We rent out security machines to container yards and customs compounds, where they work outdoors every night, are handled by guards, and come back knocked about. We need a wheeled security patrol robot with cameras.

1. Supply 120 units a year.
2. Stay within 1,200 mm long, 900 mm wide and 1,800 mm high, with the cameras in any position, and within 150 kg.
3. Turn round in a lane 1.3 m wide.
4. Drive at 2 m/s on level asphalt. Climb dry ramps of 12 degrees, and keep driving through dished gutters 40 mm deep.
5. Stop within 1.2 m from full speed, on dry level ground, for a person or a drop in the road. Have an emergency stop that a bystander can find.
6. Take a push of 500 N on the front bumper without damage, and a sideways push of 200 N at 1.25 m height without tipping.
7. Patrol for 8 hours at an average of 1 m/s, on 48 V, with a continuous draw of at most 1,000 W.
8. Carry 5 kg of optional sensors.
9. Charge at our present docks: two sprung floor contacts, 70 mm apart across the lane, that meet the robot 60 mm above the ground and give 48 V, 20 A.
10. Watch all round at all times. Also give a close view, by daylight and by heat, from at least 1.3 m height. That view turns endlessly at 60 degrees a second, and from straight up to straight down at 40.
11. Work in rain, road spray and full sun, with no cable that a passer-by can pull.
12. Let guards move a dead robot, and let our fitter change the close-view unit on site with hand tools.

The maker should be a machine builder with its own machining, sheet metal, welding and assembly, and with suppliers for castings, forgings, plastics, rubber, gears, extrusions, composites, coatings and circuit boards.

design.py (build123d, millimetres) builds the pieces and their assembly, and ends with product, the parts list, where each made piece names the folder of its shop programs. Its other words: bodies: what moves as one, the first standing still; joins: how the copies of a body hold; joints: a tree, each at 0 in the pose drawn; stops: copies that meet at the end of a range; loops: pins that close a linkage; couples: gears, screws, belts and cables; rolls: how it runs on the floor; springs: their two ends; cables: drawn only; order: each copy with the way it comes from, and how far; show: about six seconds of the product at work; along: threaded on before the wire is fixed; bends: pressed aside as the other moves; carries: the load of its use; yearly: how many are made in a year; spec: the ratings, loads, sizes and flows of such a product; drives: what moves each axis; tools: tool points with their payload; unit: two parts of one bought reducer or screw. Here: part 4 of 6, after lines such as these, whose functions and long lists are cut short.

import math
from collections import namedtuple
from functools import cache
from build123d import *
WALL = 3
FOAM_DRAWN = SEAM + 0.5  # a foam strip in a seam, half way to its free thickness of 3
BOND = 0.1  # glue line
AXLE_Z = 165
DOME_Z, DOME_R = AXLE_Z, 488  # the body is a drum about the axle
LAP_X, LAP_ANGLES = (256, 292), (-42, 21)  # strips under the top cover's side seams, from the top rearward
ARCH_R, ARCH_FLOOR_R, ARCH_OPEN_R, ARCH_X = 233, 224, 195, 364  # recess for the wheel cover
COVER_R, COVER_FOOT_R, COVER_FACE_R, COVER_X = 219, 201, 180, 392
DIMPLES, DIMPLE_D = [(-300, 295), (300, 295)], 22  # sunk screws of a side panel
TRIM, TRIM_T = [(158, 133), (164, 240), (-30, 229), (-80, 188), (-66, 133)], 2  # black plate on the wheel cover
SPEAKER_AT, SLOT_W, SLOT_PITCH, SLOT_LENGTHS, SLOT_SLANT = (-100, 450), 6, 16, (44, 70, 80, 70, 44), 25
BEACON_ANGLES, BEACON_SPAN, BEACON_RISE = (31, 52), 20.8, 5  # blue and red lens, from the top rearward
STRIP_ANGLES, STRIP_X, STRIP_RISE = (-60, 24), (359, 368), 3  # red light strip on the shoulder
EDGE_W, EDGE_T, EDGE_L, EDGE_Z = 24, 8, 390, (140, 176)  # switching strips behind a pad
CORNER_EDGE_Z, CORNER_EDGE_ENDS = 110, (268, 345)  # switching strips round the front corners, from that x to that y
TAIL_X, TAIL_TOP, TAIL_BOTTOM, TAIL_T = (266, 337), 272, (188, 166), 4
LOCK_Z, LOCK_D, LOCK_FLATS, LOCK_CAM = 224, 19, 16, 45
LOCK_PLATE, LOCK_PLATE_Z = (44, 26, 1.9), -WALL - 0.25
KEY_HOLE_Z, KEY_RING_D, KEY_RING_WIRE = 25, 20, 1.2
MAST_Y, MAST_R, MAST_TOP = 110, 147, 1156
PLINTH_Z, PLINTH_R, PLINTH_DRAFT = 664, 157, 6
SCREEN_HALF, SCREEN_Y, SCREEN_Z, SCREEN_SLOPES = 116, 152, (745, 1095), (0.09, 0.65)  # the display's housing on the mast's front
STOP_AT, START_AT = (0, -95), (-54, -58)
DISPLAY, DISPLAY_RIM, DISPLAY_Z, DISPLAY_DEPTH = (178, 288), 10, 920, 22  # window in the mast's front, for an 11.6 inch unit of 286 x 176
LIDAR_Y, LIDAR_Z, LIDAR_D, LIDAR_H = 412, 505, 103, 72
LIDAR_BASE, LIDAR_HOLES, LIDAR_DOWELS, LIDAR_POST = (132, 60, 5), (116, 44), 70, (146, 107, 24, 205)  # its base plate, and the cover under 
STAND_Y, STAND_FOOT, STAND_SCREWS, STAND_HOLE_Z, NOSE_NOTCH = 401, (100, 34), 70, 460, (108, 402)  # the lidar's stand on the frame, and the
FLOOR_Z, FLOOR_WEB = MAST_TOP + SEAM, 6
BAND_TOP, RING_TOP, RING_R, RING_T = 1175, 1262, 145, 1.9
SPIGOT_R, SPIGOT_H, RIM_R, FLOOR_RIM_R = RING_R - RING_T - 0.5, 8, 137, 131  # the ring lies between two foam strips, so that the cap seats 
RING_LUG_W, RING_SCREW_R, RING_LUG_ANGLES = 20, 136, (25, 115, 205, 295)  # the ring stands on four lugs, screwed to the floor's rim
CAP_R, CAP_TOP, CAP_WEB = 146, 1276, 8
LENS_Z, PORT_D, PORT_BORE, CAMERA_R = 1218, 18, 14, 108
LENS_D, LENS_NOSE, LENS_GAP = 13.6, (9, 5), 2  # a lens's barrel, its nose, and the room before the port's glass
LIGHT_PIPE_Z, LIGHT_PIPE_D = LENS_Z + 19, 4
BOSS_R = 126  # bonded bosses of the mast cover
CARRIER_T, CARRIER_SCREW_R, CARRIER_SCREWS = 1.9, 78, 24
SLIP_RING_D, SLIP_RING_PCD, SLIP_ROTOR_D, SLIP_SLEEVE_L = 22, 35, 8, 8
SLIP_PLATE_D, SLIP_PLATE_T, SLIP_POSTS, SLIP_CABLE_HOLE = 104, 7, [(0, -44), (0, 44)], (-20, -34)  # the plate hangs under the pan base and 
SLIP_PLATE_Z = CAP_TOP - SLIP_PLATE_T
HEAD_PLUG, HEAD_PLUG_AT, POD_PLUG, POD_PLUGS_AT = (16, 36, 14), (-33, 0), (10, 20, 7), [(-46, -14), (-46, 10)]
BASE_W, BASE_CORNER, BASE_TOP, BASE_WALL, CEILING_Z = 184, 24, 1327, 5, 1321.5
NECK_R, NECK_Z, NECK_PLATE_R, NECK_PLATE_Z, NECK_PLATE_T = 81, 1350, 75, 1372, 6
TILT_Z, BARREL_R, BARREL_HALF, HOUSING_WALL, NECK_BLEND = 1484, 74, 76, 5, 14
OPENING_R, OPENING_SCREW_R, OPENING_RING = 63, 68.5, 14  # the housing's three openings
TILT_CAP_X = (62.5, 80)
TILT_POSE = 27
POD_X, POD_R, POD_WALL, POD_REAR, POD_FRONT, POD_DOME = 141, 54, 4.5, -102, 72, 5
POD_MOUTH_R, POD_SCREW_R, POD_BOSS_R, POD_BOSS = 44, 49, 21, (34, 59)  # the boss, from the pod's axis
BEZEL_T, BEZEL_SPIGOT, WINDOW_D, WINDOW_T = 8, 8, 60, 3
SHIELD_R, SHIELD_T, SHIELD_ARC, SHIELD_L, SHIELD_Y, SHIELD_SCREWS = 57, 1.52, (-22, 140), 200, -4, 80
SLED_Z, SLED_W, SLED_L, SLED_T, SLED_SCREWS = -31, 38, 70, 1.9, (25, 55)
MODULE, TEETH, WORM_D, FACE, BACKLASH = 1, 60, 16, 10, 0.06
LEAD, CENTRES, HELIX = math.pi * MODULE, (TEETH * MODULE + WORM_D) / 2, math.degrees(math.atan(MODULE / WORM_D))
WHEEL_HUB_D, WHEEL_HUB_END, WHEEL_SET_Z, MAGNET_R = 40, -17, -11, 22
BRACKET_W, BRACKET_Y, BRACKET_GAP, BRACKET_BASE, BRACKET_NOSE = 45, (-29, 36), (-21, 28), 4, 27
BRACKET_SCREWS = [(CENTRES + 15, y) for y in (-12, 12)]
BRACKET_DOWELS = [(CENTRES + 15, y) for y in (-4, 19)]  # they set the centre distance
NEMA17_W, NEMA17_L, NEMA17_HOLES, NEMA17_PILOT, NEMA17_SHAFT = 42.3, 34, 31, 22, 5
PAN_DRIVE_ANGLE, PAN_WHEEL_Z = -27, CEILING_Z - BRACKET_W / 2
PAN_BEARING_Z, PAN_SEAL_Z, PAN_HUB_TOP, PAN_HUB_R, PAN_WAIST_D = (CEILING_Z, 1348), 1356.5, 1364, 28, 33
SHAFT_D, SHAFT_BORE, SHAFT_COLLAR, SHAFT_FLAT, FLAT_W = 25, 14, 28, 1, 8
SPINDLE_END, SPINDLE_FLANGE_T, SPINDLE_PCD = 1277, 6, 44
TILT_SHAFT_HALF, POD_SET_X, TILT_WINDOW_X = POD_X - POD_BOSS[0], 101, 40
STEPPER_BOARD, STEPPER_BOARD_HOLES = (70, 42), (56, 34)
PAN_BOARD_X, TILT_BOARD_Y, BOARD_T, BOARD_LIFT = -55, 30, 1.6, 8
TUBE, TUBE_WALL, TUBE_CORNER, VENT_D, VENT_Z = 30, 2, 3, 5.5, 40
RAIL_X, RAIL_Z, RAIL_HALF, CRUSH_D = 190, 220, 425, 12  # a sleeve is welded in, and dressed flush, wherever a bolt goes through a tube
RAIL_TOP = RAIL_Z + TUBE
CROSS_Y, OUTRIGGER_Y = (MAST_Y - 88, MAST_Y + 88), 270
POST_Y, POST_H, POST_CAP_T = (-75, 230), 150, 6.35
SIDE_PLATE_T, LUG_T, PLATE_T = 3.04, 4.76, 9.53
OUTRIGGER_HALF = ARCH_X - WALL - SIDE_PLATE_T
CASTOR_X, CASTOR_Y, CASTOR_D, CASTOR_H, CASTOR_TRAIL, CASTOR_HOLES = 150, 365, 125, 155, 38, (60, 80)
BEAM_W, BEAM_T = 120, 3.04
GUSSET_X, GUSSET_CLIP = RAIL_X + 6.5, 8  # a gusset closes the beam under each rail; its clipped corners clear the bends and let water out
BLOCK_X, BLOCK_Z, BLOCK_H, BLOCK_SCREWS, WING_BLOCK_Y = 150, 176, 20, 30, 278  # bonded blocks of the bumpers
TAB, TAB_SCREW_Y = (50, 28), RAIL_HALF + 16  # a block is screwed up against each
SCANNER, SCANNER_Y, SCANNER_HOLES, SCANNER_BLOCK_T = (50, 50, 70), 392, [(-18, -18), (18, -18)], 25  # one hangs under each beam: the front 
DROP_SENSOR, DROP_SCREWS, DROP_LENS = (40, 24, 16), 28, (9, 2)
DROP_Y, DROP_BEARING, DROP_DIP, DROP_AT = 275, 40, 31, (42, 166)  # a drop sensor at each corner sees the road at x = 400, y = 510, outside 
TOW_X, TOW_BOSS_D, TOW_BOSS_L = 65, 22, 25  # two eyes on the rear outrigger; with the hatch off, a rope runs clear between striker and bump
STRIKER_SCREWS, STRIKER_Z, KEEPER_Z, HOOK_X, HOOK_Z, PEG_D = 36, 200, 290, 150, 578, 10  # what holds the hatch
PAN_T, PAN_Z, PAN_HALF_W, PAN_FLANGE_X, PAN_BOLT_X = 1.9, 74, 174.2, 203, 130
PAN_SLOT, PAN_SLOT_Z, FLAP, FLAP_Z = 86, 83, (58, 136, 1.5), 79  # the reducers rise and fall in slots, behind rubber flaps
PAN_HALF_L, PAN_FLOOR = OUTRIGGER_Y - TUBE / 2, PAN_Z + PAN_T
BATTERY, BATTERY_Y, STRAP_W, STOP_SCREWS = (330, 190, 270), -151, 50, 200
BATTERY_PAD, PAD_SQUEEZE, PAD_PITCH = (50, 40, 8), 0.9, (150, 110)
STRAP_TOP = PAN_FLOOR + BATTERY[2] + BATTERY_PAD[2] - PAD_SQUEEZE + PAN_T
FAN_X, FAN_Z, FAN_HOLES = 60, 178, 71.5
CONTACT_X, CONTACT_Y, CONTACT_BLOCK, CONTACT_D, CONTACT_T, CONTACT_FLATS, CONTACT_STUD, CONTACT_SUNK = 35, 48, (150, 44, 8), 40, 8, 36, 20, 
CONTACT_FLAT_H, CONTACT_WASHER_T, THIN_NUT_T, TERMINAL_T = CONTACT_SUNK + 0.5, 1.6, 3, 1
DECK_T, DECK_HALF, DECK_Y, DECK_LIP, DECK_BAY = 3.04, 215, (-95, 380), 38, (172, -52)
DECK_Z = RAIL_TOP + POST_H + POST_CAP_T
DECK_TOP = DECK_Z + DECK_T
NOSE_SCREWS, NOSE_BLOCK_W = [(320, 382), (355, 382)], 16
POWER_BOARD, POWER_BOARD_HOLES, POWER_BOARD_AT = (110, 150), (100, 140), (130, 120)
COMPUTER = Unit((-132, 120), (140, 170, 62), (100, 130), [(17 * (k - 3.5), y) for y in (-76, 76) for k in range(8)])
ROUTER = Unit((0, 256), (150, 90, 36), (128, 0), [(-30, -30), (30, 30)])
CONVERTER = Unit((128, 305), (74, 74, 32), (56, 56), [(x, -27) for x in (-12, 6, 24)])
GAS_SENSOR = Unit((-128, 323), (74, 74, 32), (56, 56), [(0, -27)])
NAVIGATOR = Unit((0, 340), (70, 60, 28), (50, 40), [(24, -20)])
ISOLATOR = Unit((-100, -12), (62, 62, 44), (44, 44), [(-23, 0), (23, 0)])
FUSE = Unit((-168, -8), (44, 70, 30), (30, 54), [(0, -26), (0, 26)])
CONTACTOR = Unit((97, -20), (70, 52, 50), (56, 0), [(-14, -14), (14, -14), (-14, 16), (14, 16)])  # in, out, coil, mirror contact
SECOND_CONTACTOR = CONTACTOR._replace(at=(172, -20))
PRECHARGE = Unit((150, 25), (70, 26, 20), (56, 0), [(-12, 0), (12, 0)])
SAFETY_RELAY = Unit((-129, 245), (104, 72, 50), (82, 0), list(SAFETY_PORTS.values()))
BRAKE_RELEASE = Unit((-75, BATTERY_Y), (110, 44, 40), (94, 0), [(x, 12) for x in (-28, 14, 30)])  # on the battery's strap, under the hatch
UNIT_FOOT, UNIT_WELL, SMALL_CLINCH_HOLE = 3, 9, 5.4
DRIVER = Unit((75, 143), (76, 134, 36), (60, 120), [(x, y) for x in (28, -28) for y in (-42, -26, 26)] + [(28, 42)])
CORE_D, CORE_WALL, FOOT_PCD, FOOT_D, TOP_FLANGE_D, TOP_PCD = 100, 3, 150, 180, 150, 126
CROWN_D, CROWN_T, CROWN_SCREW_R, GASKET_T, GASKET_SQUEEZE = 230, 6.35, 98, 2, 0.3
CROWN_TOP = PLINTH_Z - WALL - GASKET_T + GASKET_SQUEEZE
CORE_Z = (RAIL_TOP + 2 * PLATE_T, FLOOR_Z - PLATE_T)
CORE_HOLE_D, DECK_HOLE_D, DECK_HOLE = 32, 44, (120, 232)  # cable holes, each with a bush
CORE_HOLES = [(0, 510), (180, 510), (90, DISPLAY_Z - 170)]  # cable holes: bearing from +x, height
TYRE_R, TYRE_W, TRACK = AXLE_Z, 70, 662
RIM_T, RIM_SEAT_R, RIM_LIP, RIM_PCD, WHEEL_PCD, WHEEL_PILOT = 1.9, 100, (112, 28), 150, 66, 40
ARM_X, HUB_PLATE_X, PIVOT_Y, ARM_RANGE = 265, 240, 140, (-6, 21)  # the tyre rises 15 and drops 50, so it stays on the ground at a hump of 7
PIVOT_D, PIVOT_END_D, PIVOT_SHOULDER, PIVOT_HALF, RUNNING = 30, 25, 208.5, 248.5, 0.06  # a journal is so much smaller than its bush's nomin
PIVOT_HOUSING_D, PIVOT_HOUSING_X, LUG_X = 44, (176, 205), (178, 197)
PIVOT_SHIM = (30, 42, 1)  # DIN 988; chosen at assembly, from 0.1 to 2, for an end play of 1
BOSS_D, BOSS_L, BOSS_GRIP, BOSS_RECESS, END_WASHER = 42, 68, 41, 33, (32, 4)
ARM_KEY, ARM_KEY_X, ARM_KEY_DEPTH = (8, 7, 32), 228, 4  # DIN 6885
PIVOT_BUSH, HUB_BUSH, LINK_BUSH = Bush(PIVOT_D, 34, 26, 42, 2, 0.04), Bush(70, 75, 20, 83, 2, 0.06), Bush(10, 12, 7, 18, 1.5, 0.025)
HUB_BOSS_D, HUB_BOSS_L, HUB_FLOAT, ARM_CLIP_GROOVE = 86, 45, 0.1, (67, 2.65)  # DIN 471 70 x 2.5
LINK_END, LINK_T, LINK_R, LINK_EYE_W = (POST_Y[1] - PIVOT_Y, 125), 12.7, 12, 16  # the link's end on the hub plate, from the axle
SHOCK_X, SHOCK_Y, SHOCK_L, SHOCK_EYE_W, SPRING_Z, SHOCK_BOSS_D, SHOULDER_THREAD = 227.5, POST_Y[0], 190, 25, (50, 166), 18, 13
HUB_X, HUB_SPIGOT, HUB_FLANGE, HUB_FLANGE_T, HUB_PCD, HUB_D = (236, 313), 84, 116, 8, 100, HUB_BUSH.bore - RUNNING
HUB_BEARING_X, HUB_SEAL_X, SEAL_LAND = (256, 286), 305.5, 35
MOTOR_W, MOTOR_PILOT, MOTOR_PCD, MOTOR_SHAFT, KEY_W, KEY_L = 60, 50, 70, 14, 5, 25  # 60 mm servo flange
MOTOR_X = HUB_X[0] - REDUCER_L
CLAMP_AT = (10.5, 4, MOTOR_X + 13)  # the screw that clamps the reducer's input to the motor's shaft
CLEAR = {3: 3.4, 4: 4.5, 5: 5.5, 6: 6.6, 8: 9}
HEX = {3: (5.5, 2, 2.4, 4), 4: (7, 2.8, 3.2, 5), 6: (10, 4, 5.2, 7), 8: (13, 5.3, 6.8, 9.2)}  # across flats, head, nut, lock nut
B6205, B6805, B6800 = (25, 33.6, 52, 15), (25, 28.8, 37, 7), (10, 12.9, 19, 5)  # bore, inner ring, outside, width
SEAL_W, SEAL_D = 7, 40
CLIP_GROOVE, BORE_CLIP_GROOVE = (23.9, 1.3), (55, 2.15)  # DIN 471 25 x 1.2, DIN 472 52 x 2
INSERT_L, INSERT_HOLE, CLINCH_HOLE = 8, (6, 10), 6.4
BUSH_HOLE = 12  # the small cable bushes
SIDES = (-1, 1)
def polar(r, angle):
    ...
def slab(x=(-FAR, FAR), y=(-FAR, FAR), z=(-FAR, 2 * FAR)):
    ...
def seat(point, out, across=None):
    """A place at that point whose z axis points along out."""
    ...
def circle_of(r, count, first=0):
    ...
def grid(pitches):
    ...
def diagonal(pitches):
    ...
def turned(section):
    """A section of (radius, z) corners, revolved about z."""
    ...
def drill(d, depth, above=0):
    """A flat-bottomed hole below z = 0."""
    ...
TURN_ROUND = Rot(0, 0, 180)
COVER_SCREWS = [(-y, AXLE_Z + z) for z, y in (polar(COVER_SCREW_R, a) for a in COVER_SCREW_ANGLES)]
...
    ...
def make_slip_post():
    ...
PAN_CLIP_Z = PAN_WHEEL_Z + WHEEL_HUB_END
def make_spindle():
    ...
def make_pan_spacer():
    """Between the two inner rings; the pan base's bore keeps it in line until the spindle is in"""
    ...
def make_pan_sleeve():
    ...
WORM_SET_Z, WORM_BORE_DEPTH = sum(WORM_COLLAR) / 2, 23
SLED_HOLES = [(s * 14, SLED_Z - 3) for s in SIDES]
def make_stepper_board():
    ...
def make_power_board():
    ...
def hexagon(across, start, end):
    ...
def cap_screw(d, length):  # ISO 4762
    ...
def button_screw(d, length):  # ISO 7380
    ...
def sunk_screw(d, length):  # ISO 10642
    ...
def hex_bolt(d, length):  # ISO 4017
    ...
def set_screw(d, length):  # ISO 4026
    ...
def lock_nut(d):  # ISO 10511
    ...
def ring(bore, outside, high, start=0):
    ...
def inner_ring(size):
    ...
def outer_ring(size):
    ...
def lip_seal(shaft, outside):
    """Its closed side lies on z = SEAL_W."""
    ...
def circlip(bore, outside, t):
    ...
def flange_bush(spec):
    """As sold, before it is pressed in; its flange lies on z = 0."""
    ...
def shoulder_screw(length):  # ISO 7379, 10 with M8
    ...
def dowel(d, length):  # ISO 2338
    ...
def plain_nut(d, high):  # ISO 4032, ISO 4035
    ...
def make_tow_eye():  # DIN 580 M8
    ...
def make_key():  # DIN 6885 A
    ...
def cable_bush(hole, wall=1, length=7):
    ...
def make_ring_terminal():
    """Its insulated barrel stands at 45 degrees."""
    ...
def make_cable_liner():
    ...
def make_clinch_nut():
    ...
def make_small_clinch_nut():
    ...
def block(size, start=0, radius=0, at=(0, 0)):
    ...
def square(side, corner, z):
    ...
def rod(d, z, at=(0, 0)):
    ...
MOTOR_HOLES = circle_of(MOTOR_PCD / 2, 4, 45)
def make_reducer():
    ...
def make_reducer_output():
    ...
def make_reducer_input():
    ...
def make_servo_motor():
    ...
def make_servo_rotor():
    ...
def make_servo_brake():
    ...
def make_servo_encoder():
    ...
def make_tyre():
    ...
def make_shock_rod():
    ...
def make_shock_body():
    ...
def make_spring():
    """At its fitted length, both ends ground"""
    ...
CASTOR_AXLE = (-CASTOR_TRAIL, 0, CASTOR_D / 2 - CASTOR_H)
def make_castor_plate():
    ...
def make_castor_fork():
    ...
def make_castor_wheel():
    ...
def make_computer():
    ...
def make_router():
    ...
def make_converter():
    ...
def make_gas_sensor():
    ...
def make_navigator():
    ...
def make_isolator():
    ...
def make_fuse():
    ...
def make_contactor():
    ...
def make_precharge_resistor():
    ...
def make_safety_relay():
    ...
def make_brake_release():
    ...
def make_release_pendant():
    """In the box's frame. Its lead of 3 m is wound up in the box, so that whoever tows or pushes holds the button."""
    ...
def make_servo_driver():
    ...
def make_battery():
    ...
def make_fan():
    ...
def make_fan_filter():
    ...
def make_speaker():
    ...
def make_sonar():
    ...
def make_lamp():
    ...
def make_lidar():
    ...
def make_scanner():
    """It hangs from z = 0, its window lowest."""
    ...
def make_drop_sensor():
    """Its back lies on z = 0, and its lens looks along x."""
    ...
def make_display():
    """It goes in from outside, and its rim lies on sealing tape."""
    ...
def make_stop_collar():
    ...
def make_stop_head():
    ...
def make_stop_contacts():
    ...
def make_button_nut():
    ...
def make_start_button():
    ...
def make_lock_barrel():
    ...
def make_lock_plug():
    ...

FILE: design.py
def make_lock_cam():
    return block((16, LOCK_CAM + 8, 2), -22.2, 3, (0, LOCK_CAM / 2 - 4)) + hexagon(11, -25.7, -22.2) - block((8, 8, 2), -22.2)


LOCK_NUT_Z = (LOCK_PLATE_Z - LOCK_PLATE[2], LOCK_PLATE_Z - LOCK_PLATE[2] - 3)


def make_lock_nut():
    return hexagon(22, *LOCK_NUT_Z[::-1]) - rod(LOCK_D, (-20, 0))


def make_lock_key():
    with BuildPart() as key:
        with BuildSketch(Plane.YZ):
            Rectangle(7.5, 27)
            with Locations((0, KEY_HOLE_Z - 6)):
                Ellipse(11, 12)
            with Locations((0, KEY_HOLE_Z)):
                Circle(2.5, mode=Mode.SUBTRACT)
        extrude(amount=1, both=True)
    return key.part


def make_key_ring():
    return Solid.make_torus(KEY_RING_D / 2, KEY_RING_WIRE / 2)


def make_ring_camera():
    """z = 0 on the bracket's inner face, the lens toward +z. Its nose stands free behind the port."""
    end = RING_R - CAMERA_R + CARRIER_T - LENS_GAP
    return block((36, 36, 20), -20, 3) + [rod(LENS_D, (0, end - LENS_NOSE[1])), rod(LENS_NOSE[0], (0, end))] - [rod(3, (-6, 0), at) for at in diagonal(RING_CAMERA_HOLES)]


def make_camera_port():
    return turned([(PORT_BORE / 2 + 1, -3), (PORT_D / 2 - 0.1, -3), (PORT_D / 2 - 0.1, 0.05), (11, 0.05), (11, 1), (10, 1.6), (PORT_BORE / 2, 1.6), (PORT_BORE / 2, -2)])


def make_light_pipe():
    """A camera's day and night sensor looks through it."""
    return turned([(0, -3), (LIGHT_PIPE_D / 2 - 0.05, -3), (LIGHT_PIPE_D / 2 - 0.05, 0.05), (2.8, 0.05), (2.4, 0.8), (0, 1.2)])


def make_slip_ring():
    web = SLIP_PLATE_Z
    body = rod(SLIP_RING_D, (web - 36, CAP_TOP - 1)) + rod(44, (web - 2.5, web))
    return body - [rod(SLIP_ROTOR_D + 0.1, (web - 30, CAP_TOP)), rod(12, (web - 29, web)), *(rod(CLEAR[3], (0, CAP_TOP), at) for at in circle_of(SLIP_RING_PCD / 2, 3))]


def make_slip_rotor():
    return rod(SLIP_ROTOR_D, (SLIP_PLATE_Z - 29.5, SPINDLE_END + SLIP_SLEEVE_L)) + rod(11.9, (SLIP_PLATE_Z - 28.9, SLIP_PLATE_Z - 0.1))


def make_rotor_sleeve():
    """A soft coupling: it turns the rotor with the spindle, and its 3 mm wall takes up their run-out."""
    return ring(SLIP_ROTOR_D - 0.1, SHAFT_BORE + 0.1, SLIP_SLEEVE_L, SPINDLE_END)


def make_stepper():
    """NEMA 17: its face on z = 0, its shaft toward +z, its plug at +y."""
    motor = square(NEMA17_W, 4.5, (-NEMA17_L, 0)) + [ring(15, NEMA17_PILOT, 2), block((14, 5, 8), 2 - NEMA17_L, at=(0, NEMA17_W / 2 - 1.5))]
    return motor - [rod(NEMA17_SHAFT + 0.1, (3 - NEMA17_L, 0)), rod(22, (-26, -8)), *(rod(3, (-4.5, 0), at) for at in grid((NEMA17_HOLES, NEMA17_HOLES)))]


def make_stepper_rotor():
    return rod(NEMA17_SHAFT, (4 - NEMA17_L, 24)) + rod(21.6, (-25.9, -8.1)) - slab(x=(2, 5), z=(9, 30))


def make_home_sensor():
    return block((9, 12, BRACKET_W / 2 - BRACKET_BASE - FACE / 2 - 1.6), FACE / 2 + 1.5, 1, (MAGNET_R, 0))


POD_CAMERA_SIZES = [(48, 52, 76), (44, 48, 56)]  # zoom, thermal
CAMERA_SCREWS = [(0, -BEZEL_SPIGOT - z) for z in SLED_SCREWS]


def pod_camera(size, lens):
    """In the bezel's frame, standing on the sled."""
    floor, front = SLED_Z + 7, -BEZEL_SPIGOT - 12
    body = block(size, front - size[2], 4, (0, floor + size[1] / 2)) + rod(lens, (front, -1))
    return body - [seat((x, floor, z), (0, -1, 0)) * drill(3, 6) for x, z in CAMERA_SCREWS]


# ---------------------------------------------------------------- places
X, Y, Z = Vector(1, 0, 0), Vector(0, 1, 0), Vector(0, 0, 1)
FLIP = Rot(180, 0, 0)
ENDS = [TURN_ROUND, Pos()]  # rear, front
MAST = Pos(0, MAST_Y)
DRIVES = [seat((0, 0, AXLE_Z), s * X, Y) for s in SIDES]  # left, right
HEAD = Pos(0, MAST_Y, TILT_Z)
PODS = [HEAD * Rot(TILT_POSE, 0, 0) * Pos(s * POD_X, 0) for s in SIDES]
BEZELS = [pod * seat((0, POD_FRONT, 0), Y, -X) for pod in PODS]
WORM_DRIVES = [MAST * PAN_DRIVE, HEAD * seat((0, 0, 0), X, -Y)]  # pan, tilt
WORM_WHEELS = [WORM_DRIVES[0], WORM_DRIVES[1] * Rot(0, 0, TILT_POSE)]
WORM_AXES = [drive * seat((CENTRES, 0, 0), Y, -X) for drive in WORM_DRIVES]
WORMS = [WORM_AXES[0], WORM_AXES[1] * Rot(0, 0, -TEETH * TILT_POSE)]
STEPPER_FACE = Pos(0, 0, BRACKET_Y[1]) * FLIP
TILT_CAPS = [HEAD * seat((0, 0, 0), s * X, -Y) for s in SIDES]


def each(outer, *inner):
    """Every inner place within every outer one."""
    return [a * b for a in outer for b in inner]


def at(points, z, out=Z):
    return [seat((x, y, z), out, X) for x, y in points]


def about_axle(angle):
    return Pos(0, 0, DOME_Z) * Rot(angle, 0, 0) * Pos(0, 0, -DOME_Z)


def on_shoulders(angle):
    return [about_axle(angle) * end for end in ENDS]


CASTORS = [Pos(s * CASTOR_X, e * CASTOR_Y, CASTOR_H) * Rot(0, 0, 90 + 90 * e) for e in SIDES for s in SIDES]
CASTOR_BOLTS = each(CASTORS, *at(grid(CASTOR_HOLES), -3, -Z))
PIVOTS = each(DRIVES, Pos(PIVOT_Y, 0))
LINKS = [seat((s * (HUB_PLATE_X - LINK_EYE_W / 2), LINK_END[0], AXLE_Z + LINK_END[1]), s * X, Y) for s in SIDES]  # the middle of each link's rear eye
LINK_BUSHES = each(LINKS, *(Pos(x, 0, s * (LINK_T / 2 + LINK_BUSH.flange_t)) * Rot(90 + 90 * s, 0, 0) for x in (0, PIVOT_Y) for s in SIDES))
LINK_POSTS = each(LINKS, Pos(PIVOT_Y, 0, -LINK_PIN_L / 2))

SHOCKS = [Pos(s * SHOCK_X, SHOCK_Y, AXLE_Z) for s in SIDES]
SHOCK_TOPS = [seat((s * (SHOCK_X - SHOCK_EYE_W / 2), SHOCK_Y, AXLE_Z + SHOCK_L), s * X) for s in SIDES]
WHEELS = each(DRIVES, Pos(0, 0, TRACK / 2))
RIM_BOLTS = each(WHEELS, *at(circle_of(RIM_PCD / 2, 6, 30), RIM_T))
PAN_BOLTS = [seat((s * PAN_BOLT_X, e * (PAN_HALF_L - PAN_T), RAIL_TOP + TUBE / 2), -e * Y) for e in SIDES for s in SIDES]
STRAP_BOLTS = at([(s * RAIL_X, BATTERY_Y) for s in SIDES], RAIL_TOP + PAN_T)
STOP_BOLTS = at(BATTERY_STOP_SCREWS, PAN_Z, -Z)
FANS = [seat((s * FAN_X, PAN_HALF_L, FAN_Z), Y, X) for s in SIDES]
CONTACT_TOPS = at([(s * CONTACT_X, CONTACT_Y) for s in SIDES], PAN_Z)
TERMINALS = [top * Pos(0, 0, CONTACT_WASHER_T + THIN_NUT_T) * Rot(0, 0, -90 * s) for s, top in zip(SIDES, CONTACT_TOPS)]
BATTERY_PADS = [*(seat((s * (PAN_HALF_W - PAN_T), BATTERY_Y + e * PAD_PITCH[1] / 2, RAIL_Z - 30), -s * X, Y) for s in SIDES for e in SIDES),
                *(seat((s * PAD_PITCH[0] / 2, PAN_T - PAN_HALF_L, PAN_FLOOR + 30), Y, X) for s in SIDES), *at([(s * PAD_PITCH[0] / 2, BATTERY_Y) for s in SIDES], STRAP_TOP - PAN_T, -Z)]
FLAPS = [seat((s * (PAN_HALF_W + BOND + FLAP[2] / 2), 0, AXLE_Z), e * X, e * Y) * Pos(0, 0, -FLAP[2] / 2) for s in SIDES for e in SIDES]
TOW_EYES = [seat((s * TOW_X, -OUTRIGGER_Y - TUBE / 2 - TOW_BOSS_L, RAIL_TOP + TUBE / 2), -Y, X) for s in SIDES]
SCANNERS = [end * Pos(0, SCANNER_Y, CASTOR_H - lower) for end, lower in zip(ENDS, (SCANNER_BLOCK_T, 0))]
SCANNER_BOLTS = each(ENDS, *at([(x, SCANNER_Y + y) for x, y in SCANNER_HOLES], CASTOR_H + BEAM_T))
DROP_PLANES = [(Pos(s * RAIL_X, e * DROP_Y) * Rot(0, 0, e * (90 - s * DROP_BEARING)) * Rot(90, 0, 0), s * e) for e in SIDES for s in SIDES]  # upright, x outward; the side of each that faces the wheel
DROP_BRACKETS = [plane * Pos(0, 0, -BEAM_T / 2) for plane, _ in DROP_PLANES]
DROP_SENSORS = [plane * DROP_SEAT * Rot(90 - 90 * side, 0, 0) * Pos(0, 0, BEAM_T / 2) for plane, side in DROP_PLANES] + each([SHELF_TOP], *SHELF_SENSORS)
LIDAR = Pos(0, LIDAR_Y, LIDAR_Z)
RELEASE_SEAT = Pos(*BRAKE_RELEASE.at, STRAP_TOP)
WELL_BOLTS = [seat((s * (ARCH_X - WALL), y, z), s * X) for s in SIDES for y, z in WELL_SCREWS]
FAN_BOLTS = each(FANS, *at(grid((FAN_HOLES, FAN_HOLES)), 6))
FAN_BACKS = each(FANS, Pos(0, 0, -PAN_T - 25) * FLIP)
SPEAKERS = [seat((s * (ARCH_X - WALL), *SPEAKER_AT), s * X, Y) for s in SIDES]
NOSE_BOLTS = [seat((s * (DECK_HALF + NOSE_BLOCK_W), y, z), s * X) for s in SIDES for y, z in NOSE_SCREWS]
PLATE_NUTS = [seat((s * OUTRIGGER_HALF, y, z), -s * X) for s in SIDES for y, z in DIMPLES + COVER_SCREWS]
STRIKER_BOLTS = [seat((s * STRIKER_SCREWS / 2, -RAIL_HALF - BEAM_T, STRIKER_Z), -Y) for s in SIDES]
BUMPER_BLOCKS = each(ENDS, *(Pos(0, 0, BLOCK_Z) * Rot(0, a, 0) for a in (0, 180)))
WING_INSERTS = each(BUMPER_BLOCKS, seat((ARCH_X - WALL, WING_BLOCK_Y, 0), -X))
MAST_BOSSES = [MAST * Pos(0, 0, FLOOR_Z) * Rot(0, 0, a) for a in BOSS_ANGLES]
RING_QUARTERS = [MAST * Rot(0, 0, a) for a in (0, 90, 180, 270)]
RING_CAMERAS = each(RING_QUARTERS, seat((CAMERA_R - CARRIER_T, 0, LENS_Z), X, Y))
SHIELDS = [PODS[0] * Pos(0, SHIELD_Y) * TURN_ROUND, PODS[1] * Pos(0, SHIELD_Y)]
SHIELD_SPACERS = each(SHIELDS, *(seat((POD_R, s * SHIELD_SCREWS / 2, 0), X) for s in SIDES))
BOARDS = [MAST * seat((PAN_BOARD_X, 0, CEILING_Z - BOARD_LIFT), -Z, Y), MAST * Pos(0, TILT_BOARD_Y, NECK_PLATE_Z + NECK_PLATE_T + BOARD_LIFT), Pos(*POWER_BOARD_AT, DECK_TOP + BOARD_LIFT)]
BOARD_HOLES = [*each(BOARDS[:2], *at(grid(STEPPER_BOARD_HOLES), 0)), *each(BOARDS[2:], *at(grid(POWER_BOARD_HOLES), 0))]
DRIVERS = [Pos(s * DRIVER.at[0], DRIVER.at[1], PAN_FLOOR) * end for s, end in zip(SIDES, ENDS)]
STEPPERS = each(WORM_AXES, STEPPER_FACE * Rot(0, 0, -90))
CABLE_BUSHES = [MAST * Pos(*SLIP_CABLE_HOLE, CAP_TOP), WORM_WHEELS[1] * seat((-SHAFT_COLLAR / 2, 0, TILT_WINDOW_X), -X), seat((0, STAND_Y - TUBE / 2, STAND_HOLE_Z), -Y)]
DOWELS = [place for drive, z in ((0, BRACKET_W / 2), (1, TILT_CAP_X[0]), (1, BRACKET_W / 2)) for place in each([WORM_DRIVES[drive]], *at(BRACKET_DOWELS, z, -Z))]  # in pan base, tilt cap and worm post
CORE_BUSHES = [MAST * seat((*polar(CORE_D / 2, a), z), (*polar(1, a), 0)) for a, z in CORE_HOLES]
BUTTONS = at([STOP_AT, START_AT], PLINTH_Z)
KEY_HANG = KEY_RING_D / 2 + 1.1  # from the middle of the ring to that of a key's hole
KEY_RING = Pos((LOCK * Pos(0, 0, KEY_HOLE_Z)).position - KEY_HANG * Z)


def up(places, height, over=False):
    """The same places, higher along their own z; over: turned upside down."""
    return each(places, Pos(0, 0, height) * FLIP if over else Pos(0, 0, height))


# screws: name, kind, diameter, length, places; each one that goes into a metal thread without a lock nut is set with medium thread locker, which also seals it
SCREWS = {
    "Castor bolt": (cap_screw, 8, 20, CASTOR_BOLTS),
    "Arm screw": (cap_screw, 8, 16, up(PIVOTS, PIVOT_SHOULDER + BOSS_GRIP + END_WASHER[1])),
    "Well screw": (button_screw, 4, 12, WELL_BOLTS),
    "Hub screw": (cap_screw, 6, 16, each(DRIVES, *at(circle_of(HUB_PCD / 2, 6, 30), HUB_FLANGE_X[1]))),
    "Reducer screw": (cap_screw, 5, 20, each(DRIVES, *at(MOTOR_HOLES, HUB_X[0] - 8, -Z))),
    "Motor screw": (cap_screw, 5, 16, each(DRIVES, *at(MOTOR_HOLES, MOTOR_X - 8, -Z))),
    "Clamp screw": (cap_screw, 4, 12, each(DRIVES, seat(CLAMP_AT, Y))),
    "Rim bolt": (hex_bolt, 6, 12, RIM_BOLTS),
    "Wheel bolt": (hex_bolt, 8, 12, each(WHEELS, *at(circle_of(WHEEL_PCD / 2, 6), RIM_T))),
    "Pan bolt": (button_screw, 6, 40, PAN_BOLTS),
    "Strap bolt": (cap_screw, 6, 45, STRAP_BOLTS),
    "Stop bolt": (button_screw, 6, 12, STOP_BOLTS),
    "Driver screw": (button_screw, 4, 8, at(PAN_HOLES, PAN_Z, -Z)),
    "Fan screw": (button_screw, 4, 45, FAN_BOLTS),
    "Block screw": (button_screw, 4, 10, at(CONTACT_BLOCK_SCREWS, PAN_FLOOR)),
    "Striker screw": (cap_screw, 5, 10, STRIKER_BOLTS),
    "Speaker screw": (button_screw, 3, 6, each(SPEAKERS, *at(grid(SPEAKER_HOLES), 3))),
    "Unit screw": (cap_screw, 4, 10, at(DECK_UNIT_SCREWS, DECK_TOP + UNIT_FOOT)),
    "Release screw": (cap_screw, 4, 10, at(RELEASE_SCREWS, STRAP_TOP + UNIT_FOOT)),
    "Scanner screw": (cap_screw, 4, 10, SCANNER_BOLTS[2:]),
    "Rear scanner screw": (cap_screw, 4, 35, SCANNER_BOLTS[:2]),
    "Sensor screw": (cap_screw, 4, 20, each(DROP_SENSORS, *at(DROP_HOLES, DROP_SENSOR[2]))),
    "Stand screw": (cap_screw, 8, 12, at([(s * STAND_SCREWS / 2, STAND_Y) for s in SIDES], CASTOR_H, -Z)),
    "Deck screw": (cap_screw, 6, 10, at(POSTS, DECK_TOP)),
    "Board screw": (cap_screw, 3, 14, up(BOARD_HOLES, BOARD_T)),
    "Foot screw": (cap_screw, 8, 20, each([MAST], *at(circle_of(FOOT_PCD / 2, 6), CORE_Z[0]))),
    "Bumper screw": (button_screw, 5, 25, each(ENDS, *at([(s * BLOCK_X + t * BLOCK_SCREWS / 2, TAB_SCREW_Y) for s in SIDES for t in SIDES], BLOCK_Z - BLOCK_H / 2, -Z))),
    "Wing screw": (cap_screw, 5, 10, up(WING_INSERTS, SIDE_PLATE_T)),
    "Nose screw": (button_screw, 5, 25, NOSE_BOLTS),
    "Lidar screw": (cap_screw, 5, 16, each([LIDAR], *at(LIDAR_SCREWS, LIDAR_BASE[2]))),
    "Crown screw": (cap_screw, 5, 20, each([MAST], *at(circle_of(CROWN_SCREW_R, 6), PLINTH_Z + CROWN_T))),
    "Lens screw": (button_screw, 3, 12, up(TAIL_SCREWS, TAIL_T)),
    "Panel screw": (button_screw, 5, 10, [seat((s * ARCH_X, y, z), s * X) for s in SIDES for y, z in DIMPLES]),
    "Cover screw": (button_screw, 5, 12, [seat((s * (ARCH_X + WALL), y, z), s * X) for s in SIDES for y, z in COVER_SCREWS]),
    "Floor screw": (cap_screw, 6, 16, each([MAST], *at(circle_of(TOP_PCD / 2, 4, 45), FLOOR_TOP))),
    "Boss screw": (cap_screw, 5, 12, each(MAST_BOSSES, Pos(BOSS_R, 0, FLOOR_WEB))),
    "Pillar screw": (cap_screw, 6, 20, each([MAST], *at(PILLARS_XY, FLOOR_Z, -Z))),
    "Lug screw": (cap_screw, 4, 10, each([MAST], *at(RING_SCREWS, RIM_TOP + BEAM_T))),
    "Bracket screw": (cap_screw, 4, 8, each(RING_QUARTERS, *at(CARRIER_HOLES, FLOOR_TOP + CARRIER_T))),
    "Ring camera screw": (cap_screw, 3, 6, each(RING_CAMERAS, *at(diagonal(RING_CAMERA_HOLES), CARRIER_T))),
    "Slip ring screw": (cap_screw, 3, 8, each([MAST], *at(circle_of(SLIP_RING_PCD / 2, 3), SLIP_PLATE_Z - 2.5, -Z))),
    "Slip plate screw": (cap_screw, 4, 60, each([MAST], *at(SLIP_POSTS, SLIP_PLATE_Z, -Z))),
    "Head bolt": (cap_screw, 6, 70, each([MAST], *at(PILLARS_XY, BASE_TOP))),
    "Stepper screw": (cap_screw, 3, 12, each(WORM_AXES, *at(grid((NEMA17_HOLES, NEMA17_HOLES)), BRACKET_GAP[1], -Z))),
    "Pan drive screw": (cap_screw, 4, 12, each(WORM_DRIVES[:1], *at(BRACKET_SCREWS, BRACKET_W / 2 - BRACKET_BASE, -Z))),
    "Tilt drive screw": (cap_screw, 4, 50, each(WORM_DRIVES[1:], *at(BRACKET_SCREWS, BRACKET_W / 2 - BRACKET_BASE, -Z))),
    "Spindle screw": (cap_screw, 4, 12, each([MAST], *at(circle_of(SPINDLE_PCD / 2, 4, 45), NECK_PLATE_Z + NECK_PLATE_T))),
    "Neck screw": (cap_screw, 4, 12, each([MAST], *at(circle_of(OPENING_SCREW_R, 6), NECK_PLATE_Z, -Z))),
    "Cap screw": (sunk_screw, 4, 12, each(TILT_CAPS, *at(circle_of(OPENING_SCREW_R, 6), TILT_CAP_X[1]))),
    "Worm set screw": (set_screw, 4, 6, each(WORMS, seat((8, 0, WORM_SET_Z), X))),
    "Wheel set screw": (set_screw, 5, 8, each(WORM_WHEELS, seat((SHAFT_FLAT - SHAFT_D / 2 - 8, 0, WHEEL_SET_Z), -X))),
    "Pod set screw": (set_screw, 6, 10, [pod * seat((s * (POD_SET_X - POD_X), SHAFT_D / 2 - SHAFT_FLAT + 10, 0), Y) for s, pod in zip(SIDES, PODS)]),
    "Bezel screw": (cap_screw, 3, 14, each(BEZELS, *at(circle_of(POD_SCREW_R, 4, 45), BEZEL_T))),
    "Sled screw": (cap_screw, 3, 8, each(BEZELS, *at(SLED_HOLES, -BEZEL_SPIGOT - SLED_T, -Z))),
    "Pod camera screw": (button_screw, 3, 6, each(BEZELS, *(seat((x, SLED_Z + 7 - SLED_T, z), -Y) for x, z in CAMERA_SCREWS))),
    "Shield screw": (button_screw, 3, 10, up(SHIELD_SPACERS, SHIELD_R + SHIELD_T - POD_R)),
}
NUTS = {
    "Castor nut": (8, up(CASTOR_BOLTS, -3 - BEAM_T, True)),
    "Rim nut": (6, up(RIM_BOLTS, -2 * RIM_T, True)),
    "Pan nut": (6, up(PAN_BOLTS, -PAN_T - TUBE, True)),
    "Strap nut": (6, up(STRAP_BOLTS, -2 * PAN_T - TUBE, True)),
    "Stop nut": (6, up(STOP_BOLTS, -2 * PAN_T, True)),
    "Fan nut": (4, up(FAN_BOLTS, -PAN_T - 37, True)),
    "Lens nut": (3, up(TAIL_SCREWS, -WALL, True)),
    "Well nut": (4, up(WELL_BOLTS, -SIDE_PLATE_T - WALL, True)),
}
STANDARD = {cap_screw: "ISO4762", button_screw: "ISO7380", sunk_screw: "ISO10642", hex_bolt: "ISO4017", set_screw: "ISO4026"}


def copies(piece, places):
    return [place * piece for place in places]


def screws(name):
    kind, d, length, places = SCREWS[name]
    return copies(kind(d, length), places)


def nuts(name):
    return copies(lock_nut(NUTS[name][0]), NUTS[name][1])


if __name__ == "__main__":
    assembly = Compound(children=[
        # frame
        *copies(make_rail(), [seat((s * RAIL_X, -RAIL_HALF, RAIL_Z + TUBE / 2), Y, X) for s in SIDES]),  # Rail
        *copies(make_cross_tube(), [seat((TUBE / 2 - RAIL_X, y, RAIL_Z + TUBE / 2), X, Y) for y in CROSS_Y]),  # Cross tube
        *copies(make_outrigger(), [seat((-OUTRIGGER_HALF, s * OUTRIGGER_Y, RAIL_TOP + TUBE / 2), X, Y) for s in SIDES]),  # Outrigger
        *copies(make_crush_sleeve(), up(STRAP_BOLTS + PAN_BOLTS, -PAN_T - TUBE)),  # Crush sleeve
        *copies(make_rear_post(), at(POSTS[:2], RAIL_TOP)),  # Rear post
        *copies(make_front_post(), at(POSTS[2:], RAIL_TOP)),  # Front post
        *copies(make_post_cap(), at(POSTS, RAIL_TOP + POST_H)),  # Post cap
        *copies(make_shock_boss(), SHOCK_TOPS),  # Shock boss
        *copies(make_link_boss(), LINK_POSTS),  # Link boss
        *copies(make_castor_beam(), each(ENDS, Pos(0, CASTOR_Y, CASTOR_H))),  # Castor beam
        *copies(make_beam_gusset(), [seat((s * GUSSET_X - BEAM_T / 2, e * CASTOR_Y, CASTOR_H + BEAM_T), X, Y) for e in SIDES for s in SIDES]),  # Beam gusset
        *copies(make_bumper_tab(), each(ENDS, *(Pos(s * BLOCK_X, RAIL_HALF, BLOCK_Z + BLOCK_H / 2) for s in SIDES))),  # Bumper tab
        *copies(make_tow_boss(), TOW_EYES),  # Tow boss
        *copies(make_tow_eye(), TOW_EYES),  # Tow eye
        *copies(make_drop_bracket(), DROP_BRACKETS),  # Drop bracket
        MAST * Pos(0, 0, RAIL_TOP) * make_foot_plate(),  # Foot plate-1
        *copies(make_pivot_lug(), [seat((s * (x + LUG_T / 2) - LUG_T / 2, PIVOT_Y, AXLE_Z), X, Y) for s in SIDES for x in LUG_X]),  # Pivot lug
        *copies(make_pivot_housing(), up(PIVOTS, PIVOT_HOUSING_X[0])),  # Pivot housing
        *copies(flange_bush(PIVOT_BUSH), up(PIVOTS, PIVOT_HOUSING_X[1] + PIVOT_BUSH.flange_t, True)),  # Pivot bush
        *copies(ring(*PIVOT_SHIM), up(PIVOTS, PIVOT_HOUSING_X[1] + PIVOT_BUSH.flange_t)),  # Pivot shim
        *copies(make_side_plate(), [seat((x, 0, 0), X, Y) for x in (WALL - ARCH_X, OUTRIGGER_HALF)]),  # Side plate
        *copies(make_wheel_well(), ENDS),  # Wheel well
        seat((0, -RAIL_HALF, STRIKER_Z), -Y, X) * make_striker(),  # Striker-1
        # castors
        *copies(make_castor_plate(), CASTORS),  # Castor plate
        *copies(make_castor_fork(), CASTORS),  # Castor fork
        *copies(make_castor_wheel(), each(CASTORS, seat(CASTOR_AXLE, Y))),  # Castor wheel
        # swing arms and wheel drives
        *copies(make_swing_arm(), up(DRIVES, ARM_X)),  # Swing arm
        *copies(make_arm_boss(), up(PIVOTS, PIVOT_SHOULDER)),  # Arm boss
        *copies(make_hub_boss(), up(DRIVES, HUB_BOSS_X)),  # Hub boss
        *copies(flange_bush(HUB_BUSH), each(DRIVES, Pos(0, 0, HUB_BOSS_X - HUB_BUSH.flange_t), Pos(0, 0, ARM_CLIP_X - HUB_FLOAT) * FLIP)),  # Hub bush
        PIVOTS[1] * make_pivot_shaft(),  # Pivot shaft-1
        *copies(make_arm_key(), up(PIVOTS, ARM_KEY_X)),  # Arm key
        *copies(ring(8.4, *END_WASHER), up(PIVOTS, PIVOT_SHOULDER + BOSS_GRIP)),  # End washer
        *copies(make_hub_plate(), [seat((x, 0, AXLE_Z), X, Y) for x in (-HUB_PLATE_X - PLATE_T, HUB_PLATE_X)]),  # Hub plate
        *copies(circlip(ARM_CLIP_GROOVE[0], 80, 2.5), up(DRIVES, ARM_CLIP_X)),  # Hub clip
        *copies(make_torque_link(), up(LINKS, -LINK_T / 2)),  # Torque link
        *copies(flange_bush(LINK_BUSH), LINK_BUSHES),  # Link bush
        *copies(shoulder_screw(LINK_EYE_W), up(LINKS, -LINK_EYE_W / 2, True)),  # Link screw
        *copies(shoulder_screw(LINK_PIN_L), up(LINK_POSTS, LINK_PIN_L)),  # Link pin
        *copies(make_shock_rod(), SHOCKS),  # Shock rod
        *copies(make_shock_body(), SHOCKS),  # Shock body
        *copies(make_spring(), up(SHOCKS, SPRING_Z[0])),  # Spring
        *copies(shoulder_screw(SHOCK_EYE_W), each(DRIVES, Pos(SHOCK_Y, 0, HUB_PLATE_X - SHOCK_EYE_W) * FLIP) + up(SHOCK_TOPS, SHOCK_EYE_W)),  # Shoulder screw
        *copies(make_hub_housing(), DRIVES),  # Hub housing
        *copies(outer_ring(B6205), each(DRIVES, *(Pos(0, 0, x) for x in HUB_BEARING_X))),  # Hub bearing outer
        *copies(inner_ring(B6205), each(DRIVES, *(Pos(0, 0, x) for x in HUB_BEARING_X))),  # Hub bearing inner
        *copies(make_outer_spacer(), up(DRIVES, HUB_BEARING_X[0] + B6205[3])),  # Outer spacer
        *copies(make_inner_spacer(), up(DRIVES, HUB_BEARING_X[0] + B6205[3])),  # Inner spacer
        *copies(circlip(46, BORE_CLIP_GROOVE[0], 2), up(DRIVES, HUB_CLIP_X)),  # Bore clip
        *copies(lip_seal(SEAL_LAND, B6205[2]), up(DRIVES, HUB_SEAL_X)),  # Hub seal
        *copies(make_wheel_shaft(), DRIVES),  # Wheel shaft
        *copies(circlip(CLIP_GROOVE[0], 30, 1.2), up(DRIVES, HUB_BEARING_X[0], True) + up([MAST], PAN_CLIP_Z, True)),  # Shaft clip
        *copies(rod(MOTOR_SHAFT + 0.09, (-8, 0)) + rod(22, (0, 1.5)), up(DRIVES, RIM_X + 8)),  # Shaft plug
        *copies(make_key(), DRIVES),  # Key
        *copies(make_reducer(), DRIVES),  # Reducer
        *copies(make_reducer_output(), DRIVES),  # Reducer output
        *copies(make_reducer_input(), DRIVES),  # Reducer input
        *copies(make_servo_motor(), DRIVES),  # Servo motor
        *copies(make_servo_rotor(), DRIVES),  # Servo rotor
        *copies(make_servo_brake(), DRIVES),  # Servo brake
        *copies(make_servo_encoder(), DRIVES),  # Servo encoder
        *copies(make_rim_half(), each(WHEELS, Pos(), FLIP)),  # Rim half
        *copies(make_tyre(), WHEELS),  # Tyre
        # belly pan and battery
        Pos() * make_belly_pan(),  # Belly pan-1
        *copies(make_splash_flap(), FLAPS),  # Splash flap
        Pos(0, BATTERY_Y, PAN_FLOOR) * make_battery(),  # Battery-1
        Pos(0, BATTERY_Y, RAIL_TOP) * make_battery_strap(),  # Battery strap-1
        Pos(0, STOP_Y, PAN_FLOOR) * make_battery_stop(),  # Battery stop-1
        *copies(block(BATTERY_PAD, 0, 4), BATTERY_PADS),  # Battery pad
        RELEASE_SEAT * make_brake_release(),  # Brake release-1
        RELEASE_SEAT * make_release_pendant(),  # Release pendant-1
        *copies(make_servo_driver(), DRIVERS),  # Servo driver
        *copies(make_fan(), up(FANS, -PAN_T, True)),  # Fan
        *copies(make_fan_filter(), FANS + FAN_BACKS),  # Fan filter
        Pos(0, CONTACT_Y, PAN_Z - CONTACT_BLOCK[2]) * make_contact_block(),  # Contact block-1
        *copies(make_charging_contact(), up(CONTACT_TOPS, CONTACT_SUNK - CONTACT_BLOCK[2])),  # Charging contact
        *copies(ring(6.4, 12, CONTACT_WASHER_T), CONTACT_TOPS),  # Contact washer
        *copies(plain_nut(6, THIN_NUT_T), up(CONTACT_TOPS, CONTACT_WASHER_T)),  # Contact nut
        *copies(make_ring_terminal(), TERMINALS),  # Ring terminal
        *copies(plain_nut(6, HEX[6][2]), up(TERMINALS, TERMINAL_T)),  # Terminal nut
        # electronics deck
        Pos(0, 0, DECK_Z) * make_deck(),  # Deck-1
        *copies(make_clinch_nut(), up(NOSE_BOLTS, -NOSE_BLOCK_W - DECK_T, True) + PLATE_NUTS + up(STRIKER_BOLTS, -2 * BEAM_T, True)),  # Clinch nut
        *copies(make_small_clinch_nut(), at(DECK_UNIT_SCREWS, DECK_Z, -Z) + at(RELEASE_SCREWS, STRAP_TOP - PAN_T, -Z)),  # Unit nut
        Pos(*DECK_HOLE, DECK_TOP) * cable_bush(DECK_HOLE_D, 2, 8),  # Deck bush-1
        Pos(*COMPUTER.at, DECK_TOP) * make_computer(),  # Computer-1
        Pos(*ROUTER.at, DECK_TOP) * make_router(),  # Router-1
        Pos(*GAS_SENSOR.at, DECK_TOP) * make_gas_sensor(),  # Gas sensor-1
        Pos(*CONVERTER.at, DECK_TOP) * make_converter(),  # Converter-1
        Pos(*NAVIGATOR.at, DECK_TOP) * make_navigator(),  # Navigator-1
        Pos(*ISOLATOR.at, DECK_TOP) * make_isolator(),  # Isolator-1

        Pos(*FUSE.at, DECK_TOP) * make_fuse(),  # Main fuse-1
        *copies(make_contactor(), at([CONTACTOR.at, SECOND_CONTACTOR.at], DECK_TOP)),  # Contactor
        Pos(*PRECHARGE.at, DECK_TOP) * make_precharge_resistor(),  # Precharge resistor-1
        Pos(*SAFETY_RELAY.at, DECK_TOP) * make_safety_relay(),  # Safety relay-1
        BOARDS[2] * make_power_board(),  # Power board-1
        *copies(make_stepper_board(), BOARDS[:2]),  # Stepper board
        *copies(ring(3.2, 6, BOARD_LIFT), up(BOARD_HOLES, -BOARD_LIFT)),  # Board spacer
        *copies(make_speaker(), SPEAKERS),  # Loudspeaker
        # covers
        Pos() * make_left_panel(),  # Left panel-1
        Pos() * make_right_panel(),  # Right panel-1
        *copies(make_wheel_cover(), ENDS),  # Wheel cover
        *copies(make_wheel_trim(), [seat((x, 0, 0), X, Y) for x in (-COVER_X - BOND - TRIM_T, COVER_X + BOND)]),  # Wheel trim
        *copies(make_beacon_lens(), on_shoulders(BEACON_ANGLES[0] + BEACON_SPAN / 2)),  # Blue lens
        *copies(make_beacon_lens(), on_shoulders(BEACON_ANGLES[1] + BEACON_SPAN / 2)),  # Red lens
        *copies(make_beacon_tape(), [place for a in BEACON_ANGLES for place in on_shoulders(a + BEACON_SPAN / 2)]),  # Beacon tape
        *copies(make_light_strip(), on_shoulders(sum(STRIP_ANGLES) / 2)),  # Light strip
        Pos() * make_top_cover(),  # Top cover-1
        *copies(make_seam_lap(), on_shoulders(sum(LAP_ANGLES) / 2)),  # Seam lap
        MAST * make_plinth_foam(),  # Plinth foam-1
        Pos() * make_hatch_foam(),  # Hatch foam-1
        Pos() * make_nose_foam(),  # Nose foam-1
        Pos() * make_left_socket(),  # Left socket-1
        Pos() * make_right_socket(),  # Right socket-1
        BUTTONS[0] * make_stop_collar(),  # Stop collar-1
        BUTTONS[0] * make_stop_head(),  # Stop head-1
        BUTTONS[0] * make_stop_contacts(),  # Stop contacts-1
        BUTTONS[1] * make_start_button(),  # Start button-1
        *copies(make_button_nut(), BUTTONS),  # Button nut
        Pos() * make_nose(),  # Nose-1
        Pos() * make_left_nose_block(),  # Left nose block-1
        Pos() * make_right_nose_block(),  # Right nose block-1
        Pos() * make_lidar_post(),  # Lidar post-1
        FAR_HOLES[1] * Pos(0, 0, BOND) * make_drop_window(),  # Drop window-1
        Pos(0, STAND_Y, STAND_Z[0] - PLATE_T) * make_lidar_foot(),  # Lidar foot-1
        Pos(0, STAND_Y, STAND_Z[0]) * make_lidar_stand(),  # Lidar stand-1
        Pos(0, LIDAR_Y, STAND_Z[1]) * make_lidar_plate(),  # Lidar plate-1
        SHELF_TOP * Pos(0, 0, -BEAM_T) * make_drop_shelf(),  # Drop shelf-1
        *copies(dowel(4, 12), each([LIDAR], *at(LIDAR_PINS, -8))),  # Lidar dowel
        *copies(ring(5.3, 8, WALL), each([LIDAR], *at(LIDAR_SCREWS, -WALL))),  # Lidar sleeve
        LIDAR * make_lidar(),  # Lidar-1
        *copies(make_scanner(), SCANNERS),  # Scanner
        SCANNERS[0] * make_scanner_block(),  # Scanner block-1
        *copies(make_drop_sensor(), DROP_SENSORS),  # Drop sensor
        Pos() * make_hatch(),  # Hatch-1
        Pos() * make_left_hook(),  # Left hook-1
        Pos() * make_right_hook(),  # Right hook-1
        Pos() * make_keeper(),  # Keeper-1
        # bumpers
        Pos() * make_rear_bumper(),  # Rear bumper-1
        Pos() * make_front_bumper(),  # Front bumper-1
        *copies(make_bumper_block(), BUMPER_BLOCKS),  # Bumper block
        *copies(make_wing_block(), BUMPER_BLOCKS),  # Wing block
        *copies(ring(5, 6, INSERT_L, -INSERT_L), WING_INSERTS + each(MAST_BOSSES, Pos(BOSS_R, 0))),  # Insert
        *copies(make_switching_strip(), [TURN_ROUND * Pos(0, PAD_CENTRE, z) for z in EDGE_Z]),  # Switching strip
        *copies(make_front_strip(), [Pos(0, PAD_CENTRE, z) for z in EDGE_Z]),  # Front strip
        *copies(make_corner_strip(), [Pos(0, 0, CORNER_EDGE_Z) * Rot(0, a, 0) for a in (180, 0)]),  # Corner strip
        *copies(make_bumper_pad(), [TURN_ROUND * Pos(0, PAD_CENTRE), Pos(0, PAD_CENTRE + PAD_AHEAD)]),  # Bumper pad
        *copies(make_sonar(), SONARS),  # Sonar
        *copies(make_lamp(), TAIL_LAMPS),  # Tail lamp
        *copies(make_lamp(), HEADLAMPS),  # Headlamp
        Pos() * make_left_tail_lens(),  # Left tail lens-1
        Pos() * make_right_tail_lens(),  # Right tail lens-1
        LOCK * make_lock_barrel(),  # Lock barrel-1
        LOCK * make_lock_plug(),  # Lock plug-1
        LOCK * make_lock_cam(),  # Lock cam-1
        LOCK * make_lock_nut(),  # Lock nut-1
        LOCK * Pos(0, 0, LOCK_NUT_Z[0]) * make_lock_plate(),  # Lock plate-1
        LOCK * make_lock_key(),  # Lock key-1
        KEY_RING * Rot(0, 0, 45) * Rot(90, 0, 0) * make_key_ring(),  # Key ring-1
        KEY_RING * Pos(0, 0, -KEY_HANG - KEY_HOLE_Z) * Rot(0, 0, 90) * make_lock_key(),  # Spare key-1
        # mast and camera ring
        MAST * make_core_tube(),  # Core tube-1
        *copies(cable_bush(CORE_HOLE_D, 2, 8), CORE_BUSHES),  # Core bush
        MAST * Pos(0, 0, CORE_Z[0] - PLATE_T) * make_foot_flange(),  # Foot flange-1
        MAST * Pos(0, 0, CROWN_TOP - CROWN_T) * make_crown_plate(),  # Crown plate-1
        MAST * Pos(0, 0, CROWN_TOP) * make_crown_gasket(),  # Crown gasket-1
        MAST * Pos(0, 0, CORE_Z[1]) * make_top_flange(),  # Top flange-1
        MAST * Pos(0, 0, PLINTH_Z) * make_clamp_ring(),  # Clamp ring-1
        MAST * make_mast_rear(),  # Mast rear-1
        MAST * make_mast_front(),  # Mast front-1
        *copies(make_mast_strip(), [MAST * Rot(0, 0, -90 * s) for s in SIDES]),  # Mast strip
        MAST * make_mast_foam(),  # Mast foam-1
        *copies(make_mast_boss(), MAST_BOSSES),  # Mast boss
        MAST * seat((0, SCREEN_Y, DISPLAY_Z), Y, X) * make_display(),  # Display-1
        MAST * make_ring_floor(),  # Ring floor-1
        *copies(make_pillar(), each([MAST], *at(PILLARS_XY, FLOOR_TOP))),  # Pillar
        *copies(make_camera_bracket(), up(RING_QUARTERS, FLOOR_TOP)),  # Camera bracket
        *copies(make_ring_camera(), RING_CAMERAS),  # Ring camera
        MAST * make_camera_ring(),  # Camera ring-1
        *copies(make_ring_lug(), [MAST * Pos(0, 0, RIM_TOP) * Rot(0, 0, a) for a in RING_LUG_ANGLES]),  # Ring lug
        *copies(make_camera_port(), each(RING_QUARTERS, seat((RING_R, 0, LENS_Z), X))),  # Camera port
        *copies(rod(PORT_BORE - 0.1, (0.1, 1.6)), each(RING_QUARTERS, seat((RING_R, 0, LENS_Z), X))),  # Port glass
        *copies(make_light_pipe(), each(RING_QUARTERS, seat((RING_R, 0, LIGHT_PIPE_Z), X))),  # Light pipe
        MAST * make_ring_cap(),  # Ring cap-1
        *copies(ring(2 * SPIGOT_R + 0.2, 2 * RING_R + 0.4, FOAM_DRAWN), each([MAST], Pos(0, 0, BAND_TOP), Pos(0, 0, RING_TOP) * FLIP)),  # Ring foam
        *copies(cable_bush(BUSH_HOLE), CABLE_BUSHES),  # Cable bush
        MAST * make_cable_liner(),  # Cable liner-1
        MAST * make_slip_ring(),  # Slip ring-1
        MAST * make_slip_rotor(),  # Slip rotor-1
        MAST * make_rotor_sleeve(),  # Rotor sleeve-1
        MAST * Pos(0, 0, SLIP_PLATE_Z) * make_slip_plate(),  # Slip plate-1
        *copies(make_slip_post(), each([MAST], *at(SLIP_POSTS, CAP_TOP))),  # Slip post
        MAST * Pos(*HEAD_PLUG_AT, SLIP_PLATE_Z) * FLIP * block(HEAD_PLUG, 0, 2),  # Head plug-1
        *copies(block(POD_PLUG, 0, 1), each([MAST], *at(POD_PLUGS_AT, NECK_PLATE_Z + NECK_PLATE_T))),  # Pod plug
        # pan and tilt
        MAST * make_pan_base(),  # Pan base-1
        MAST * Rot(0, 0, PAN_DRIVE_ANGLE) * make_spindle(),  # Spindle-1
        MAST * Pos(0, 0, PAN_SEAL_Z) * lip_seal(SHAFT_COLLAR, SEAL_D),  # Pan seal-1
        MAST * Pos(0, 0, PAN_WHEEL_Z + FACE / 2) * make_pan_sleeve(),  # Pan sleeve-1
        MAST * Pos(0, 0, PAN_BEARING_Z[0] + B6805[3]) * make_pan_spacer(),  # Pan spacer-1
